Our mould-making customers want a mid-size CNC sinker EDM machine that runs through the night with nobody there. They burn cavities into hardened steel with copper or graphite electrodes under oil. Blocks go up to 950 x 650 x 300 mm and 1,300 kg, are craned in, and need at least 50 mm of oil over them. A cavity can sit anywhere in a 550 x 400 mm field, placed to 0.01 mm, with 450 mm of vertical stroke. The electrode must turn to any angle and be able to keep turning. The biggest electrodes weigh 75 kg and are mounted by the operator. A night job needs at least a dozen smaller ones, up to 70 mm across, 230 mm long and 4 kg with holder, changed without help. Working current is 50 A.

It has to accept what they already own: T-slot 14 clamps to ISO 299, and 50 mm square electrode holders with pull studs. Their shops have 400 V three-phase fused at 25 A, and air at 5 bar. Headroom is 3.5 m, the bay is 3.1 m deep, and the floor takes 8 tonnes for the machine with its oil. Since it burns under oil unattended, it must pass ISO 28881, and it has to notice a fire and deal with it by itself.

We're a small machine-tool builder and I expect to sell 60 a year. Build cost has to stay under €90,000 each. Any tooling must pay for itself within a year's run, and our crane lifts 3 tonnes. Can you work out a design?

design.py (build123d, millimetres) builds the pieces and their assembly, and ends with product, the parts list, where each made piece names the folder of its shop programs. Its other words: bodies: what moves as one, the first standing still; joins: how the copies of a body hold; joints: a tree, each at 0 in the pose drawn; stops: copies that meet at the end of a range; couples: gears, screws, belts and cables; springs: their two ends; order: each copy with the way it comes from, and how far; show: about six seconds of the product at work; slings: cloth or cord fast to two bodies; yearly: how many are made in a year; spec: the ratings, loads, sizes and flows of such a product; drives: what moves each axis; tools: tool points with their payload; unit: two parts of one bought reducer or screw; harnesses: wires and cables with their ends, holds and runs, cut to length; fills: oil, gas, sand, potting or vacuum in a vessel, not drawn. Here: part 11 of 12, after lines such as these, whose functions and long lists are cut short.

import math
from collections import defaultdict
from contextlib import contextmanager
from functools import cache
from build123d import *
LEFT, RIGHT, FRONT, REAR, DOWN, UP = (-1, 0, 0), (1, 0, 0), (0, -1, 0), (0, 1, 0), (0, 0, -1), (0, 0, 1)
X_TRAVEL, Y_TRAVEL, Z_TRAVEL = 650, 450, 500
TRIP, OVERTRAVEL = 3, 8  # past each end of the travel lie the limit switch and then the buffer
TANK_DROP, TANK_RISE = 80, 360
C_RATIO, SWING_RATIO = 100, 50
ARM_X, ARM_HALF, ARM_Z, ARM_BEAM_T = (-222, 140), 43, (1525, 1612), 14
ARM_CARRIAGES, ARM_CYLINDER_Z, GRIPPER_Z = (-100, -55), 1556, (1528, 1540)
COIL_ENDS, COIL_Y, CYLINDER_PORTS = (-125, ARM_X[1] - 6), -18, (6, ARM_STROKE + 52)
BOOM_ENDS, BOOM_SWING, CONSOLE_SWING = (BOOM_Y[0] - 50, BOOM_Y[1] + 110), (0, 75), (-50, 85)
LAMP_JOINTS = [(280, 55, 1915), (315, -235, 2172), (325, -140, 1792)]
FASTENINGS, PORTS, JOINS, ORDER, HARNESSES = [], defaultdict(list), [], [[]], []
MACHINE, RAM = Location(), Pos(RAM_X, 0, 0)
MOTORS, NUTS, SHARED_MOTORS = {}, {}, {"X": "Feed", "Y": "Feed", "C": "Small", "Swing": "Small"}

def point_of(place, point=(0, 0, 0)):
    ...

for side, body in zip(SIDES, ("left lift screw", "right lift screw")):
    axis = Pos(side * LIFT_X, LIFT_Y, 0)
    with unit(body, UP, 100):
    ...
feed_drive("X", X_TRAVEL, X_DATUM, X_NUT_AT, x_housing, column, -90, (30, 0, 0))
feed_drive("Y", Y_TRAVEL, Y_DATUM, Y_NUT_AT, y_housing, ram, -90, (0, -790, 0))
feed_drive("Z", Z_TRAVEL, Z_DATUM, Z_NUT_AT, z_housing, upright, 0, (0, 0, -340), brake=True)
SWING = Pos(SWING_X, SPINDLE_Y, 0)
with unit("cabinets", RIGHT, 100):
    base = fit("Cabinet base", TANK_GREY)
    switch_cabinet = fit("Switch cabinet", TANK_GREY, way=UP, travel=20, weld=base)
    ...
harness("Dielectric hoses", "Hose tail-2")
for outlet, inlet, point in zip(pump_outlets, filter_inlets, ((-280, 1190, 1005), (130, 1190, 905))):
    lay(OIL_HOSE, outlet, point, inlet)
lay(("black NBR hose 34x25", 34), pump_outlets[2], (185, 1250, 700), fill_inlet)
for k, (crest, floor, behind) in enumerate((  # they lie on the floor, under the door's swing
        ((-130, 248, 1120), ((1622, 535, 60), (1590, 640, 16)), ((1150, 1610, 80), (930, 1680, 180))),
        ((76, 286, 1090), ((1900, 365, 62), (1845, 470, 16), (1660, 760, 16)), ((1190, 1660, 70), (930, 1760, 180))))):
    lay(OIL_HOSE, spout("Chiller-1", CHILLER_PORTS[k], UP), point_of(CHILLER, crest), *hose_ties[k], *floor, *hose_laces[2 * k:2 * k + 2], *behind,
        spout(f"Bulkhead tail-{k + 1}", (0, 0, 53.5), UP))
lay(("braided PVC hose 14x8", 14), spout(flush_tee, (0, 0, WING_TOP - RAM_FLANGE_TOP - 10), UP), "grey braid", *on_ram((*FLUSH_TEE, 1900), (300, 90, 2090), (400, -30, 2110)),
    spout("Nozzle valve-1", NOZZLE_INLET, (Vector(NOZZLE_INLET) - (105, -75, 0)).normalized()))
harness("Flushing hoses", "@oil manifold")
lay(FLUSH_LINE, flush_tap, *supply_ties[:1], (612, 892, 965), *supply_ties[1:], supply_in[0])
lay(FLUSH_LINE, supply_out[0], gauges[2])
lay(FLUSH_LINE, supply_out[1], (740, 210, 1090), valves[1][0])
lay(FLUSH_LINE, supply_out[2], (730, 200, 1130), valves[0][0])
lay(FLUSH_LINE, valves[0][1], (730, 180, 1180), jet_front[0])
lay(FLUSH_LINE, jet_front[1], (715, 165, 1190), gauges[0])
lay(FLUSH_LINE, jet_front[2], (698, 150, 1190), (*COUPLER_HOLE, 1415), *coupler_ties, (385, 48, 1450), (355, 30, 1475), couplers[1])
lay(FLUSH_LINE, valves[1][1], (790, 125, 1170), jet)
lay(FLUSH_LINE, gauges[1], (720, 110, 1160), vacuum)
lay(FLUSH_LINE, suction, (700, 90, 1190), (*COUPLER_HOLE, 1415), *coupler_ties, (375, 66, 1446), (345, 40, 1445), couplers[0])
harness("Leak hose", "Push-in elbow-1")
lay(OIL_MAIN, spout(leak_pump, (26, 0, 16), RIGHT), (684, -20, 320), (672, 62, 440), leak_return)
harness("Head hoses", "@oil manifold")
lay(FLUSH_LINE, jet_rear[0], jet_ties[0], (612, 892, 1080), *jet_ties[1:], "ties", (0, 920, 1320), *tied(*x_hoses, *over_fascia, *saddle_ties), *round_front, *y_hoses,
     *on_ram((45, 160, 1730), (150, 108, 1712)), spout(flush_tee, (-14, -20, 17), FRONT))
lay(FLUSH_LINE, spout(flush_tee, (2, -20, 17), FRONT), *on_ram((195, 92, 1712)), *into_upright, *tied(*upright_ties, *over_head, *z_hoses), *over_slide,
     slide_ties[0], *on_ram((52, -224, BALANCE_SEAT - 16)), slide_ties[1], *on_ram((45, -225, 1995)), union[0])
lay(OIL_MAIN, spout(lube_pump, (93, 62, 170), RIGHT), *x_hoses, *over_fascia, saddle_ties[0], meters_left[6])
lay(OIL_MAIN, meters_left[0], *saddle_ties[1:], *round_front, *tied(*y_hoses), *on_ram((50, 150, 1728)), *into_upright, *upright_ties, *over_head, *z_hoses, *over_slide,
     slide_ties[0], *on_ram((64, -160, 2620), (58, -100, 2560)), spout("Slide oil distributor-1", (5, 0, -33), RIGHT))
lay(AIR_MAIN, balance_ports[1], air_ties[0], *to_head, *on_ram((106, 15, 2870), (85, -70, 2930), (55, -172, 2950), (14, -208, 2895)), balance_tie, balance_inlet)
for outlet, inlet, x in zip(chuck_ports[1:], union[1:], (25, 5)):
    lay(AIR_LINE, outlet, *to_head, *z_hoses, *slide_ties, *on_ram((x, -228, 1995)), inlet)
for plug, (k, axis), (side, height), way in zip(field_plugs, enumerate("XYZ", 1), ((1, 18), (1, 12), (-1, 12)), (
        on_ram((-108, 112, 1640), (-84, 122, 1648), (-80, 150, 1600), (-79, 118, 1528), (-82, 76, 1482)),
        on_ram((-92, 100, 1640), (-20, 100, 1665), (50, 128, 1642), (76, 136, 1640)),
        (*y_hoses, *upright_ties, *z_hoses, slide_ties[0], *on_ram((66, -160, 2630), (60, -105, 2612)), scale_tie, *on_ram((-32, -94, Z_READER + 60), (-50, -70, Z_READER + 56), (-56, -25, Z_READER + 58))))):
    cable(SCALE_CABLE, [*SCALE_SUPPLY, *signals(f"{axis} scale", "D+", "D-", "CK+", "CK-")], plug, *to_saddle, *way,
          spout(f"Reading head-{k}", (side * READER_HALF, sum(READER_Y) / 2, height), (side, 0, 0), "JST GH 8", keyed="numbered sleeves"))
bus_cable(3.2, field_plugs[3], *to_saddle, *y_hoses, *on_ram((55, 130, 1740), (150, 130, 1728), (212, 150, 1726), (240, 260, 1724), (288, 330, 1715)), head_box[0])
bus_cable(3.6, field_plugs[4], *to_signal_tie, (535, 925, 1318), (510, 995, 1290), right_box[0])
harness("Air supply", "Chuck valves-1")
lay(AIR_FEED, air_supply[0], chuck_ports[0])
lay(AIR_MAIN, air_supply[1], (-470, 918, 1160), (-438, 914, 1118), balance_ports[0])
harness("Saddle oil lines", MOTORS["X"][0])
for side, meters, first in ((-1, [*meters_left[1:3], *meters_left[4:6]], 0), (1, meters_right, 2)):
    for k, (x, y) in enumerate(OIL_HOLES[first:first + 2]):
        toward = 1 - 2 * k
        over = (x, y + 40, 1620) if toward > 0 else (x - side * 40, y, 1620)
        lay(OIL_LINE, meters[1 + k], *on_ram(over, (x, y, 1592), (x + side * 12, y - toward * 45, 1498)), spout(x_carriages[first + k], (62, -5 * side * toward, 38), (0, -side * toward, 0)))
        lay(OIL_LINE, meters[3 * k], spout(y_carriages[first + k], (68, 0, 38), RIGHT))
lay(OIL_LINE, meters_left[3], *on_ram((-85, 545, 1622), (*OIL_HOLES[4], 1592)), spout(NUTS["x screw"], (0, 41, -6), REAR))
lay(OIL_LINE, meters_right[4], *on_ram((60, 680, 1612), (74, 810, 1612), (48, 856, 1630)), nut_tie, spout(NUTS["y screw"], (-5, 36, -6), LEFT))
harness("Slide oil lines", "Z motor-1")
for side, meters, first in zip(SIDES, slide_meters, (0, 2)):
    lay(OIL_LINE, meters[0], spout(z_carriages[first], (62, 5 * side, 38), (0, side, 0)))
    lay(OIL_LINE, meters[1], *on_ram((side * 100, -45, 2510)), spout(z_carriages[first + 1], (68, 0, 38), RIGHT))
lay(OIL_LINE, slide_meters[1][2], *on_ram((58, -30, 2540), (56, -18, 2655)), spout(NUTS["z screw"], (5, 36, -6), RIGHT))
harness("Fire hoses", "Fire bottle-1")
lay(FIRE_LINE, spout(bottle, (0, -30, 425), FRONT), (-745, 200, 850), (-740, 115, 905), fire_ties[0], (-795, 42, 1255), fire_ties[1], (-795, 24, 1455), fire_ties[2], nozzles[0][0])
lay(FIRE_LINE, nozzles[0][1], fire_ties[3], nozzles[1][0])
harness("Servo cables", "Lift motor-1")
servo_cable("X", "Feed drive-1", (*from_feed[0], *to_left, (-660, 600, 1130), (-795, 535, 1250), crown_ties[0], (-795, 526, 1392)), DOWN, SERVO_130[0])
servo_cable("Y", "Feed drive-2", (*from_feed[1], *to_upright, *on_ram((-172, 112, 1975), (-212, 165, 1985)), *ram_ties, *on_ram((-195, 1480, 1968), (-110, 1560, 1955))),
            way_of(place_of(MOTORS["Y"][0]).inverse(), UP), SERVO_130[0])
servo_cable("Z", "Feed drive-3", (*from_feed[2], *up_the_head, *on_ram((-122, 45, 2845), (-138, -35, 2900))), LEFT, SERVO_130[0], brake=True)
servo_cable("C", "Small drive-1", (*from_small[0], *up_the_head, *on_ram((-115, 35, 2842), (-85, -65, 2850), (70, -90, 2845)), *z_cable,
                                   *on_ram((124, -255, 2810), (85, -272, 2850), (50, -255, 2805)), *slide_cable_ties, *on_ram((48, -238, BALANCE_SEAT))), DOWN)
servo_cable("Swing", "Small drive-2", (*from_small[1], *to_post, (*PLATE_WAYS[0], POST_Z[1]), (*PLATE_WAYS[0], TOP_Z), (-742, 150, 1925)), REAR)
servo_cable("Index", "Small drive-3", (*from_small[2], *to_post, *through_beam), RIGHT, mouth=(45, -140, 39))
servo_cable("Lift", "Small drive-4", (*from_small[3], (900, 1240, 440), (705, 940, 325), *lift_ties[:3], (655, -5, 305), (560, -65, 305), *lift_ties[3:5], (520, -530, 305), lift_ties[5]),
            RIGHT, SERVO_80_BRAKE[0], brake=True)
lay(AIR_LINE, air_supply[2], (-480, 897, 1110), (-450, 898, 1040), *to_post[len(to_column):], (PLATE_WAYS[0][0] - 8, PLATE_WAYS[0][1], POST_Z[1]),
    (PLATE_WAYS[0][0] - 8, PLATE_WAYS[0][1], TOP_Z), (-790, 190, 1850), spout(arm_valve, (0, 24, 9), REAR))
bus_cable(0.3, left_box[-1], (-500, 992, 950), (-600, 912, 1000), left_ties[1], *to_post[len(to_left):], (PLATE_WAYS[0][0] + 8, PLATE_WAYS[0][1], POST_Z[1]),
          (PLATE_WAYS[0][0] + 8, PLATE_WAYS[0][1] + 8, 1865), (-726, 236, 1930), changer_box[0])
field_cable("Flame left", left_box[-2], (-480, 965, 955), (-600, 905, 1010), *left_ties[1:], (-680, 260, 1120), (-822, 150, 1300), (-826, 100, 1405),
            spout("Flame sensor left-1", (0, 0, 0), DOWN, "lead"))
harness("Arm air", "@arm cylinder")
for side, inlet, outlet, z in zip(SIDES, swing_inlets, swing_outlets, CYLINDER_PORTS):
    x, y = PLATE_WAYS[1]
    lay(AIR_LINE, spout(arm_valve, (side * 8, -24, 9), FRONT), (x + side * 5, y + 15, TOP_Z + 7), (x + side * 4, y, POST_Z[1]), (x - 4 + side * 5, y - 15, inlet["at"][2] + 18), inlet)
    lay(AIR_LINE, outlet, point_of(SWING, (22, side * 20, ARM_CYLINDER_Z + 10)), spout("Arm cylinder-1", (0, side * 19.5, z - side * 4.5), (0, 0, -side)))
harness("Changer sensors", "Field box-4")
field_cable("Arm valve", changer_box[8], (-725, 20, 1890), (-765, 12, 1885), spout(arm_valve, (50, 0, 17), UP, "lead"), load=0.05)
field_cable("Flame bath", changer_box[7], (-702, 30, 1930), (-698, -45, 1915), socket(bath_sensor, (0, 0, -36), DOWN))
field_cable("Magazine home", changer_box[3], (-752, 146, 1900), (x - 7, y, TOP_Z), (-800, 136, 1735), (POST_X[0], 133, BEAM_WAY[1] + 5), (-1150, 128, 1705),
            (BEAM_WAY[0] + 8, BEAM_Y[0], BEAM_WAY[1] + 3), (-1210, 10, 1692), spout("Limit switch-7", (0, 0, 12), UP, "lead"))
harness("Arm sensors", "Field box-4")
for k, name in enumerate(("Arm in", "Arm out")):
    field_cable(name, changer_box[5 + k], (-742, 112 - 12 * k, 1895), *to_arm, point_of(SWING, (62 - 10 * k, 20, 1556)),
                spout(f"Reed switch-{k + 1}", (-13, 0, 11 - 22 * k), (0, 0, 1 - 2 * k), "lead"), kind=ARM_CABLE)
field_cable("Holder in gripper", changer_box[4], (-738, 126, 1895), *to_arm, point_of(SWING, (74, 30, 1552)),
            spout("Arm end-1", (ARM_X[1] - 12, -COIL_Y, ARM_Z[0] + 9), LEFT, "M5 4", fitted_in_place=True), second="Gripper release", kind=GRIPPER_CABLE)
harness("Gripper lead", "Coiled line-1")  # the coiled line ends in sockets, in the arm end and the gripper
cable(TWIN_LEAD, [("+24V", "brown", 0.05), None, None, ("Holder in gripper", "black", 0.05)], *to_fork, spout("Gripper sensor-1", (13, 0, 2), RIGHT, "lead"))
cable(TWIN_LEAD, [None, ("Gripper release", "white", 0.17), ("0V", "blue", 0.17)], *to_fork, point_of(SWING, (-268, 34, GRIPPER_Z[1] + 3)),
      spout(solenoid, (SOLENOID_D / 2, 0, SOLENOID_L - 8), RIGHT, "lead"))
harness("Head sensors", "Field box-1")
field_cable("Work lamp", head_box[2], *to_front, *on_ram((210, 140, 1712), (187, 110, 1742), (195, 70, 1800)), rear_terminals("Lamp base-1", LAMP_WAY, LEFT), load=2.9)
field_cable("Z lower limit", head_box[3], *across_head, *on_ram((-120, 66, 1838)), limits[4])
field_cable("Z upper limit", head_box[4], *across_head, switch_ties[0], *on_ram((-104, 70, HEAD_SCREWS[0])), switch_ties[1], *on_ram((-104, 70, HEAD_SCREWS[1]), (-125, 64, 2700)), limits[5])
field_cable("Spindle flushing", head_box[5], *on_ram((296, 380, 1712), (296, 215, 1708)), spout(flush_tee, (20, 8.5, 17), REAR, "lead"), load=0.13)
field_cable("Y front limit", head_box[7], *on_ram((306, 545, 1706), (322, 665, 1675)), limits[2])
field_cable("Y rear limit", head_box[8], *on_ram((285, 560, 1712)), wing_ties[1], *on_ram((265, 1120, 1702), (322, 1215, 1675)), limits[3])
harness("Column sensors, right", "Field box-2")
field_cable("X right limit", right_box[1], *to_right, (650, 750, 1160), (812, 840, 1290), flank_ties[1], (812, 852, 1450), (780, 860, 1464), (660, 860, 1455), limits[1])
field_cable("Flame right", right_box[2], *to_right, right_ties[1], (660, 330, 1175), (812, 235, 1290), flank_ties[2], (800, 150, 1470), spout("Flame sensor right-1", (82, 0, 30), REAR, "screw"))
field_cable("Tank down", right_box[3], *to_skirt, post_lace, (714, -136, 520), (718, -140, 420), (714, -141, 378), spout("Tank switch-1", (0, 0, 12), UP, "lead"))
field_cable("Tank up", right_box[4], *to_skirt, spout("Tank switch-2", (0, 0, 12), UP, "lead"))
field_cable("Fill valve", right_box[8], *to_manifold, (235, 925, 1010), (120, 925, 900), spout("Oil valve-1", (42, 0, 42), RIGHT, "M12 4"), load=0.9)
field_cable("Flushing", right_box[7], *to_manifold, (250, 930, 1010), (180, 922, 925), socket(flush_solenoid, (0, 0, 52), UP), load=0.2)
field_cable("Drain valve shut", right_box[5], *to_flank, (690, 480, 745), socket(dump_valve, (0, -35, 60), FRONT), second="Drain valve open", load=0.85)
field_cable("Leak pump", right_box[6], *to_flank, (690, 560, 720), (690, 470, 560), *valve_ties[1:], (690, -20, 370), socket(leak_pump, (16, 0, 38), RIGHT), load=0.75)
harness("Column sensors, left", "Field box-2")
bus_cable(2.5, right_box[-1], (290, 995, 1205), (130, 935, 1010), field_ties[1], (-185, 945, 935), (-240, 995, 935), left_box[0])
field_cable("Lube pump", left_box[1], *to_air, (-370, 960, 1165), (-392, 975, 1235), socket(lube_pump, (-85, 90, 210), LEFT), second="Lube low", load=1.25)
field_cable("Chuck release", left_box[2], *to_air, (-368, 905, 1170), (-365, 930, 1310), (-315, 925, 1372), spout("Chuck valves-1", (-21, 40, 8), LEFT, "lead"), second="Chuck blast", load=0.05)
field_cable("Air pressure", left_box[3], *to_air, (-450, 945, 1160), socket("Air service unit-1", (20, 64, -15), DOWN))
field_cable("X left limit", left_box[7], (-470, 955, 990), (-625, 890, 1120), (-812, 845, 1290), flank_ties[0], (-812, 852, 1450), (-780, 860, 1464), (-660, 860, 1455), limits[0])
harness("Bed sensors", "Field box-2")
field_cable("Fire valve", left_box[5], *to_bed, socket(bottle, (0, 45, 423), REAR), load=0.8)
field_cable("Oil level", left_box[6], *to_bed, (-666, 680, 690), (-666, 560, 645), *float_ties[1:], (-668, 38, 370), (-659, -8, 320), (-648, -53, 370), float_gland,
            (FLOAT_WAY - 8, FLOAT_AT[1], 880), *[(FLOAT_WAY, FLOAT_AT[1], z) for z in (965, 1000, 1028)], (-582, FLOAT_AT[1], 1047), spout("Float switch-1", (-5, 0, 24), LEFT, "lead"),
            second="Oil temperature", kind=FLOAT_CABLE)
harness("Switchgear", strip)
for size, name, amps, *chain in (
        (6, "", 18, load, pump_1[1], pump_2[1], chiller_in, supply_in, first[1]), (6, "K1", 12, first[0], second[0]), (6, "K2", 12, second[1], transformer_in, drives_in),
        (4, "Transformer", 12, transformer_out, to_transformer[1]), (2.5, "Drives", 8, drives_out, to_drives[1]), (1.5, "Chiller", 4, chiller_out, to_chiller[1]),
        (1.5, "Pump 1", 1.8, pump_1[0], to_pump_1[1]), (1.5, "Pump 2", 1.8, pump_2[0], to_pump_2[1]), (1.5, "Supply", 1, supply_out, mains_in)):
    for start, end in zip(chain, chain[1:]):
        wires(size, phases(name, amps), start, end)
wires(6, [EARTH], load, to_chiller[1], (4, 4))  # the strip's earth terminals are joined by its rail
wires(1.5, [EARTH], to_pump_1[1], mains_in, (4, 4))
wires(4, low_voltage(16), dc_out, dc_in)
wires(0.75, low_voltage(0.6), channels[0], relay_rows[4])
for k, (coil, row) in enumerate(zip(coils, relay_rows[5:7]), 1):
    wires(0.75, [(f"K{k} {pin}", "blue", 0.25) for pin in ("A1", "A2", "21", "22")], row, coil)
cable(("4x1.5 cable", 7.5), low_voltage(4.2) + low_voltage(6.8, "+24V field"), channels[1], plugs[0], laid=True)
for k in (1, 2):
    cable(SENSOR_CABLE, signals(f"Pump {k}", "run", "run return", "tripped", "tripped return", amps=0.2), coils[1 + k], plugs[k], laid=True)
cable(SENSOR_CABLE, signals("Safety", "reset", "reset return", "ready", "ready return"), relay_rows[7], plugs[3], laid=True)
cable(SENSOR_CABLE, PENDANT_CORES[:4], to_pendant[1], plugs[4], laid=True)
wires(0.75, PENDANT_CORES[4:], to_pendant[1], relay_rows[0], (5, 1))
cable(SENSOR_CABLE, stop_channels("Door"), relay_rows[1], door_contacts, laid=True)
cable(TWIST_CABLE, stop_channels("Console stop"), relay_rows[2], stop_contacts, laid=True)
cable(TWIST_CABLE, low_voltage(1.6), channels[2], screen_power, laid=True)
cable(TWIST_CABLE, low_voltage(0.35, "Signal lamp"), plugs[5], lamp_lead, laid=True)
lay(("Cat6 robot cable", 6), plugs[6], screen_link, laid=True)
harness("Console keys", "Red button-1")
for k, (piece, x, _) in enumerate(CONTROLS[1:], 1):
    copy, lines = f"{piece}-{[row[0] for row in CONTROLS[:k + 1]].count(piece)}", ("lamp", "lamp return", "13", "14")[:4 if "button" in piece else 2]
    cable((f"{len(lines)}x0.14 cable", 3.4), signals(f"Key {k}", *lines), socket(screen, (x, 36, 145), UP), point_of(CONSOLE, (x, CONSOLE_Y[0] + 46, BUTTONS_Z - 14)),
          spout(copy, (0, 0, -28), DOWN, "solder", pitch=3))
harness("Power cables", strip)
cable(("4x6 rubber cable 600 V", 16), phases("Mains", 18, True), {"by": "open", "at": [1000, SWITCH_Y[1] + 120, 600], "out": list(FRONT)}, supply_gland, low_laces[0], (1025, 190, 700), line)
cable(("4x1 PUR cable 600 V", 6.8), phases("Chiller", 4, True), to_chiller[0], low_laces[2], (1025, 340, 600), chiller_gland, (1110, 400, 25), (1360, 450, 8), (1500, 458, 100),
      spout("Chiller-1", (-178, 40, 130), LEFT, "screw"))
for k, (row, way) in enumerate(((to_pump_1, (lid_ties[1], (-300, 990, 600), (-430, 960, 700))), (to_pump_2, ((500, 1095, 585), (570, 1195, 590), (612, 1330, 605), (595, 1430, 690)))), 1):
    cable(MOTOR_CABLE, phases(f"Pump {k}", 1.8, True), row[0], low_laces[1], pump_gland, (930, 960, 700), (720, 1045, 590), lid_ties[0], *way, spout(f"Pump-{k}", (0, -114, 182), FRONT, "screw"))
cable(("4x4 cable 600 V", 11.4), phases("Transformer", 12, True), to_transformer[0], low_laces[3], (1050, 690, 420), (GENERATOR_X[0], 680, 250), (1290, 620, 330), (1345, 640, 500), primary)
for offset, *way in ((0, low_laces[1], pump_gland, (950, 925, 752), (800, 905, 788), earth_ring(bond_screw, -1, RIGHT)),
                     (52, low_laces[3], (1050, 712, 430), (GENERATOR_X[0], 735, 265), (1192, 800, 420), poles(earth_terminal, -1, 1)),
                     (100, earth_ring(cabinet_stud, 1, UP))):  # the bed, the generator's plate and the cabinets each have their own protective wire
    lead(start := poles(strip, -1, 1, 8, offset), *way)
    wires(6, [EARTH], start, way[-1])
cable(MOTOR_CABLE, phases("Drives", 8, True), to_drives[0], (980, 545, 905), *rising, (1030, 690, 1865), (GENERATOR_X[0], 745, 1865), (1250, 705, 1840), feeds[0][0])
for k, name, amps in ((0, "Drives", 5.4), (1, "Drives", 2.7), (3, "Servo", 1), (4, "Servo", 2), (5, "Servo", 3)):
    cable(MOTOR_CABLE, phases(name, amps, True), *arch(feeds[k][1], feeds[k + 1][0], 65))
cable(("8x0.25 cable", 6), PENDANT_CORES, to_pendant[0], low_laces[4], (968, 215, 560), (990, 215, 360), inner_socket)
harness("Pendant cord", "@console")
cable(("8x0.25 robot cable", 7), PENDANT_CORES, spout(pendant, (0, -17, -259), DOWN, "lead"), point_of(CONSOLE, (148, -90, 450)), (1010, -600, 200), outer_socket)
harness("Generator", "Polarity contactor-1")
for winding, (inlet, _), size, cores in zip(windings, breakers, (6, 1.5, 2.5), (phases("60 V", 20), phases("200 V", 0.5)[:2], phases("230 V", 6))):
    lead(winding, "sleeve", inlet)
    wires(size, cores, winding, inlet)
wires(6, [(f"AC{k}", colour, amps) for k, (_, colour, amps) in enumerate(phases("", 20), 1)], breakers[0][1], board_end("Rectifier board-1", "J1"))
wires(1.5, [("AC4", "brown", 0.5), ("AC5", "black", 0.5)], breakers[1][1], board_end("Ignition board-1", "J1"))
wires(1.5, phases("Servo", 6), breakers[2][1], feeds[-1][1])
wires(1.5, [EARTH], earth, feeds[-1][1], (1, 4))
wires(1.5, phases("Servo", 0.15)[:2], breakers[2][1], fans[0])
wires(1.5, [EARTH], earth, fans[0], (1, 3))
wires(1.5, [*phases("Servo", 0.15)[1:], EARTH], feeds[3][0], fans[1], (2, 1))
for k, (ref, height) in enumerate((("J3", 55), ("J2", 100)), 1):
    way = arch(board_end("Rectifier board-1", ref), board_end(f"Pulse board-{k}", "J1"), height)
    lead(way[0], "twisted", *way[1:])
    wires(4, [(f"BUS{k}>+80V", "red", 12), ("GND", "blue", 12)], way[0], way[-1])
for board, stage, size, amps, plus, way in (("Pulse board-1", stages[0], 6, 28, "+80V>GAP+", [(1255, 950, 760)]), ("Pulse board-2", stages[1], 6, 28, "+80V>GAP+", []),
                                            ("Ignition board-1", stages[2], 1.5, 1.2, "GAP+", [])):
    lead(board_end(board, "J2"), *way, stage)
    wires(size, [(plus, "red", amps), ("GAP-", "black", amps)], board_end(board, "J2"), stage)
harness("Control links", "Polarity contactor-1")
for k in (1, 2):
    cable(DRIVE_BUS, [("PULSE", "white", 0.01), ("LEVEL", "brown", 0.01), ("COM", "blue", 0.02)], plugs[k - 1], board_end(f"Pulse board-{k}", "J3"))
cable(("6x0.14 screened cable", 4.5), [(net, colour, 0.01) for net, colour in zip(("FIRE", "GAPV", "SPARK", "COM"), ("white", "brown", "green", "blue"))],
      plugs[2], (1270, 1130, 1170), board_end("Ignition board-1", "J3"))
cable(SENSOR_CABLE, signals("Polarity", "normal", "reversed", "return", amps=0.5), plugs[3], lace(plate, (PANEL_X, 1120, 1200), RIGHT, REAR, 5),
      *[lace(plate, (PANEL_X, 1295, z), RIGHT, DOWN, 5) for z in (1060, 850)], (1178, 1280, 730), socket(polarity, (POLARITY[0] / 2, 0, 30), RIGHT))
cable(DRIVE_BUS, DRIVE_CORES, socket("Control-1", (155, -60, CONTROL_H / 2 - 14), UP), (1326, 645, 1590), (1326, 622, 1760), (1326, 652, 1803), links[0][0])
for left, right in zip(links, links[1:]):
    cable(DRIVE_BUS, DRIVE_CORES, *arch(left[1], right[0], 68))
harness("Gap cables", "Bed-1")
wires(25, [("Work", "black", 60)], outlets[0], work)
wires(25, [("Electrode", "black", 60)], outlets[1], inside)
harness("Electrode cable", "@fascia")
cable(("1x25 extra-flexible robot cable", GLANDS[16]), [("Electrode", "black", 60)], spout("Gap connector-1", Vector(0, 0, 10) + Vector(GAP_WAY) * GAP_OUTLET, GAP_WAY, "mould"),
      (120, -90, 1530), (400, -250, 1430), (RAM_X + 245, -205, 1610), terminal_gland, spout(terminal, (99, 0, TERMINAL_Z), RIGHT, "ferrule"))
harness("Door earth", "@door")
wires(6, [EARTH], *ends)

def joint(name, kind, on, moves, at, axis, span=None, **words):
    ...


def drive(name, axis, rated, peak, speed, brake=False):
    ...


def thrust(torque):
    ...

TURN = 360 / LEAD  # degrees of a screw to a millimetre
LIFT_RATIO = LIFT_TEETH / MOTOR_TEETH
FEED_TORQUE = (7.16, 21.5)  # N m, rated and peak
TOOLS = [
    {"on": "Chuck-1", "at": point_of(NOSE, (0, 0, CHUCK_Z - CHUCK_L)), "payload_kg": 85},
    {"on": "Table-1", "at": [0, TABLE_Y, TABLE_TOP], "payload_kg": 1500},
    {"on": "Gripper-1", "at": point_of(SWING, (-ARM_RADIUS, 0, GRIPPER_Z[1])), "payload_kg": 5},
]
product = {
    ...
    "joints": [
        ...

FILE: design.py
        joint("lamp elbow", "hinge", "lamp upper arm", "lamp forearm", point_of(RAM, LAMP_JOINTS[1]), LEFT, (0, 90), holds_by=["Lamp upper arm-1", "Lamp forearm-1"]),
        joint("lamp wrist", "hinge", "lamp forearm", "lamp head", point_of(RAM, LAMP_JOINTS[2]), LEFT, (0, 60), holds_by=["Lamp forearm-1", "Lamp head-1"]),
    ],
    "stops": [
        {"joint": "x axis", "at": -X_TRAVEL - OVERTRAVEL, "between": [NUTS["x screw"], "Buffer-1"]},
        {"joint": "x axis", "at": OVERTRAVEL, "between": [NUTS["x screw"], "Buffer-2"]},
        {"joint": "y axis", "at": -Y_TRAVEL - OVERTRAVEL, "between": [NUTS["y screw"], "Buffer-3"]},
        {"joint": "y axis", "at": OVERTRAVEL, "between": [NUTS["y screw"], "Buffer-4"]},
        {"joint": "z axis", "at": OVERTRAVEL, "between": [NUTS["z screw"], "Buffer-5"]},
        {"joint": "z axis", "at": -Z_TRAVEL - OVERTRAVEL, "between": [NUTS["z screw"], "Buffer-6"]},
        {"joint": "tank", "at": -TANK_DROP, "between": ["Guide bush-1", "Guide foot-1"]},
        {"joint": "tank", "at": TANK_RISE, "between": ["Guide bush-1", "Stop washer-1"]},
        *[{"joint": "boom", "at": end, "between": ["Boom stop pin-1", "Boom swivel base-1"]} for end in BOOM_SWING],
        *[{"joint": "console", "at": end, "between": ["Post socket-1", "Console stop pin-1"]} for end in CONSOLE_SWING],
    ],
    "couples": [
        {"follows": "x screw", "drive": "x axis", "ratio": -TURN, "between": ["X screw-1", NUTS["x screw"]], "unit": True},
        {"follows": "y screw", "drive": "y axis", "ratio": TURN, "between": ["Y screw-1", NUTS["y screw"]], "unit": True},
        {"follows": "z screw", "drive": "z axis", "ratio": -TURN, "between": ["Z screw-1", NUTS["z screw"]], "unit": True},
        {"follows": "c motor", "drive": "c axis", "ratio": -C_RATIO, "between": ["C gearhead hub-1", "C gearhead shaft-1"], "unit": True},
        {"follows": "swing motor", "drive": "arm swing", "ratio": SWING_RATIO, "between": ["Swing gearhead hub-1", "Swing gearhead shaft-1"], "unit": True},
        {"follows": "left lift screw", "drive": "tank", "ratio": -TURN, "between": ["Lift screw-1", NUTS["left lift screw"]], "unit": True},
        {"follows": "lift motor", "drive": "left lift screw", "between": ["Motor pulley-1", "Lift pulley-1"], "belt": "Lift belt-1"},
        {"follows": "right lift screw", "drive": "lift motor", "between": ["Lift pulley-2", "Motor pulley-1"], "belt": "Lift belt-2"},
        {"follows": "left idler", "drive": "lift motor", "between": ["Idler pulley-1", "Motor pulley-1"], "belt": "Lift belt-1"},
        {"follows": "right idler", "drive": "lift motor", "between": ["Idler pulley-2", "Motor pulley-1"], "belt": "Lift belt-2"},
    ],
    "slings": [["Bellows left-1", "frame", "saddle"], ["Bellows right-1", "frame", "saddle"],
               ["Rail bellows-1", "ram", "saddle"], ["Rail bellows-2", "ram", "saddle"]],  # concertinas that never come taut
    "springs": [  # a coiled cable that stretches with the gripper and pulls next to nothing
        {"copy": "Coiled line-1", "from": ["arm", point_of(SWING, (COIL_ENDS[1], -COIL_Y, ARM_Z[0]))], "to": ["gripper", point_of(SWING, (COIL_ENDS[0], COIL_Y, GRIPPER_Z[0]))]},
    ],
    "drives": [
        drive("x axis", "X", *map(thrust, FEED_TORQUE), 83),
        drive("y axis", "Y", *map(thrust, FEED_TORQUE), 83),
        drive("z axis", "Z", *map(thrust, FEED_TORQUE), 83, brake=True),
        drive("c axis", "C", 40, 82, 60),
        drive("tank", "Lift", thrust(2.39 * LIFT_RATIO), thrust(7.2 * LIFT_RATIO), 40, brake=True),
        drive("arm swing", "Swing", 0.64 * SWING_RATIO * 0.94, 50, 90),  # its amplifier limits the peak to what the gearbox bears
        drive("magazine", "Index", 25, 45, 45, brake=True),  # it has no brake, but its worm locks itself
        drive("gripper bolt", "Bolt", 2, 6, 200),
        drive("drain", "Drain", 200, 200, 15),
        {"joint": "arm reach", "by": ["Arm cylinder-1", "Arm cylinder rod-1"], "rated": 100, "peak": 121, "speed": 150, "brake": False},
    ],
    "tools": TOOLS,
    # Supply: 400 V three-phase, 12.5 kVA, 18 A, fused at 25 A on site, to the main switch; air at 5 bar.
    # 400 V, harnesses Switchgear and Power cables: two pumps by their starters (1.8 A each), chiller (C10, 4 A), 24 V supply (C10);
    # behind two contactors in series, the X, Y and Z drives (C10, 8 A) and the transformer (D16, 12 A).
    # Transformer, harness Generator: 230 V (C10, 6 A) to the C, swing, index and lift drives and both fans; 60 V (C25, 20 A) to the
    # rectifier board, whose 80 V feed two pulse boards of 30 A (40 A peak); 200 V (C2) to the ignition board, which gives 280 V.
    # Gap: the three boards meet at the polarity contactor; Gap cables and the Electrode cable lead 60 A to the brushes and the bed.
    # 24 V, 20 A, by the fuse module: safety relay; screen with its keys and lamps; control, with the drives' logic and brakes, pendant,
    # signal lamp, starter and polarity coils, and four field boxes. Right box: X limit, flame sensor, two tank switches, leak pump,
    # fill, flushing and drain valves.
    # Left box: X limit, flame sensor, fire valve, float, lube pump, air pressure, chuck valves. Head box: Y and Z limits, work lamp, spindle flushing.
    # Changer box: arm valve, two reed switches, the gripper's sensor and solenoid, magazine home, the bath's flame sensor. 5 V from the control: three scales.
    # Earth: from the terminal strip to the cabinets, the generator's plate, the bed and each mains unit; a strap bridges the door's hinges.
    # Stop: the console's and the pendant's buttons and the door switch each open two channels of the safety relay, which drops both contactors.
    # Dielectric: the weir, the drain valve and the gutter's leak pump return to the sump, which a hose joins to the reservoir's dirty side; pump 1 feeds both filters,
    # which fall into the clean side; the chiller circulates that; pump 2 fills the bath and feeds the flushing valves and the ejector.
    # The full bath takes 381 of the 800 litres, and both pumps stay under oil. A full tank sinks no faster than its weir spills.
    # Way oil: the pump feeds both distributors, which meter it to twelve carriages and three nuts; the lift's nuts are greased by hand.
    # Air: the service unit feeds the balance regulator (4.5 bar under the piston, 1250 N), the chuck's release and blast valves, and the arm valve.
    "harnesses": HARNESSES,
    "fills": [{"in": "Reservoir-1", "of": "mineral oil", "litres": 450}, {"in": "Bed-1", "of": "mineral oil", "litres": 350}],
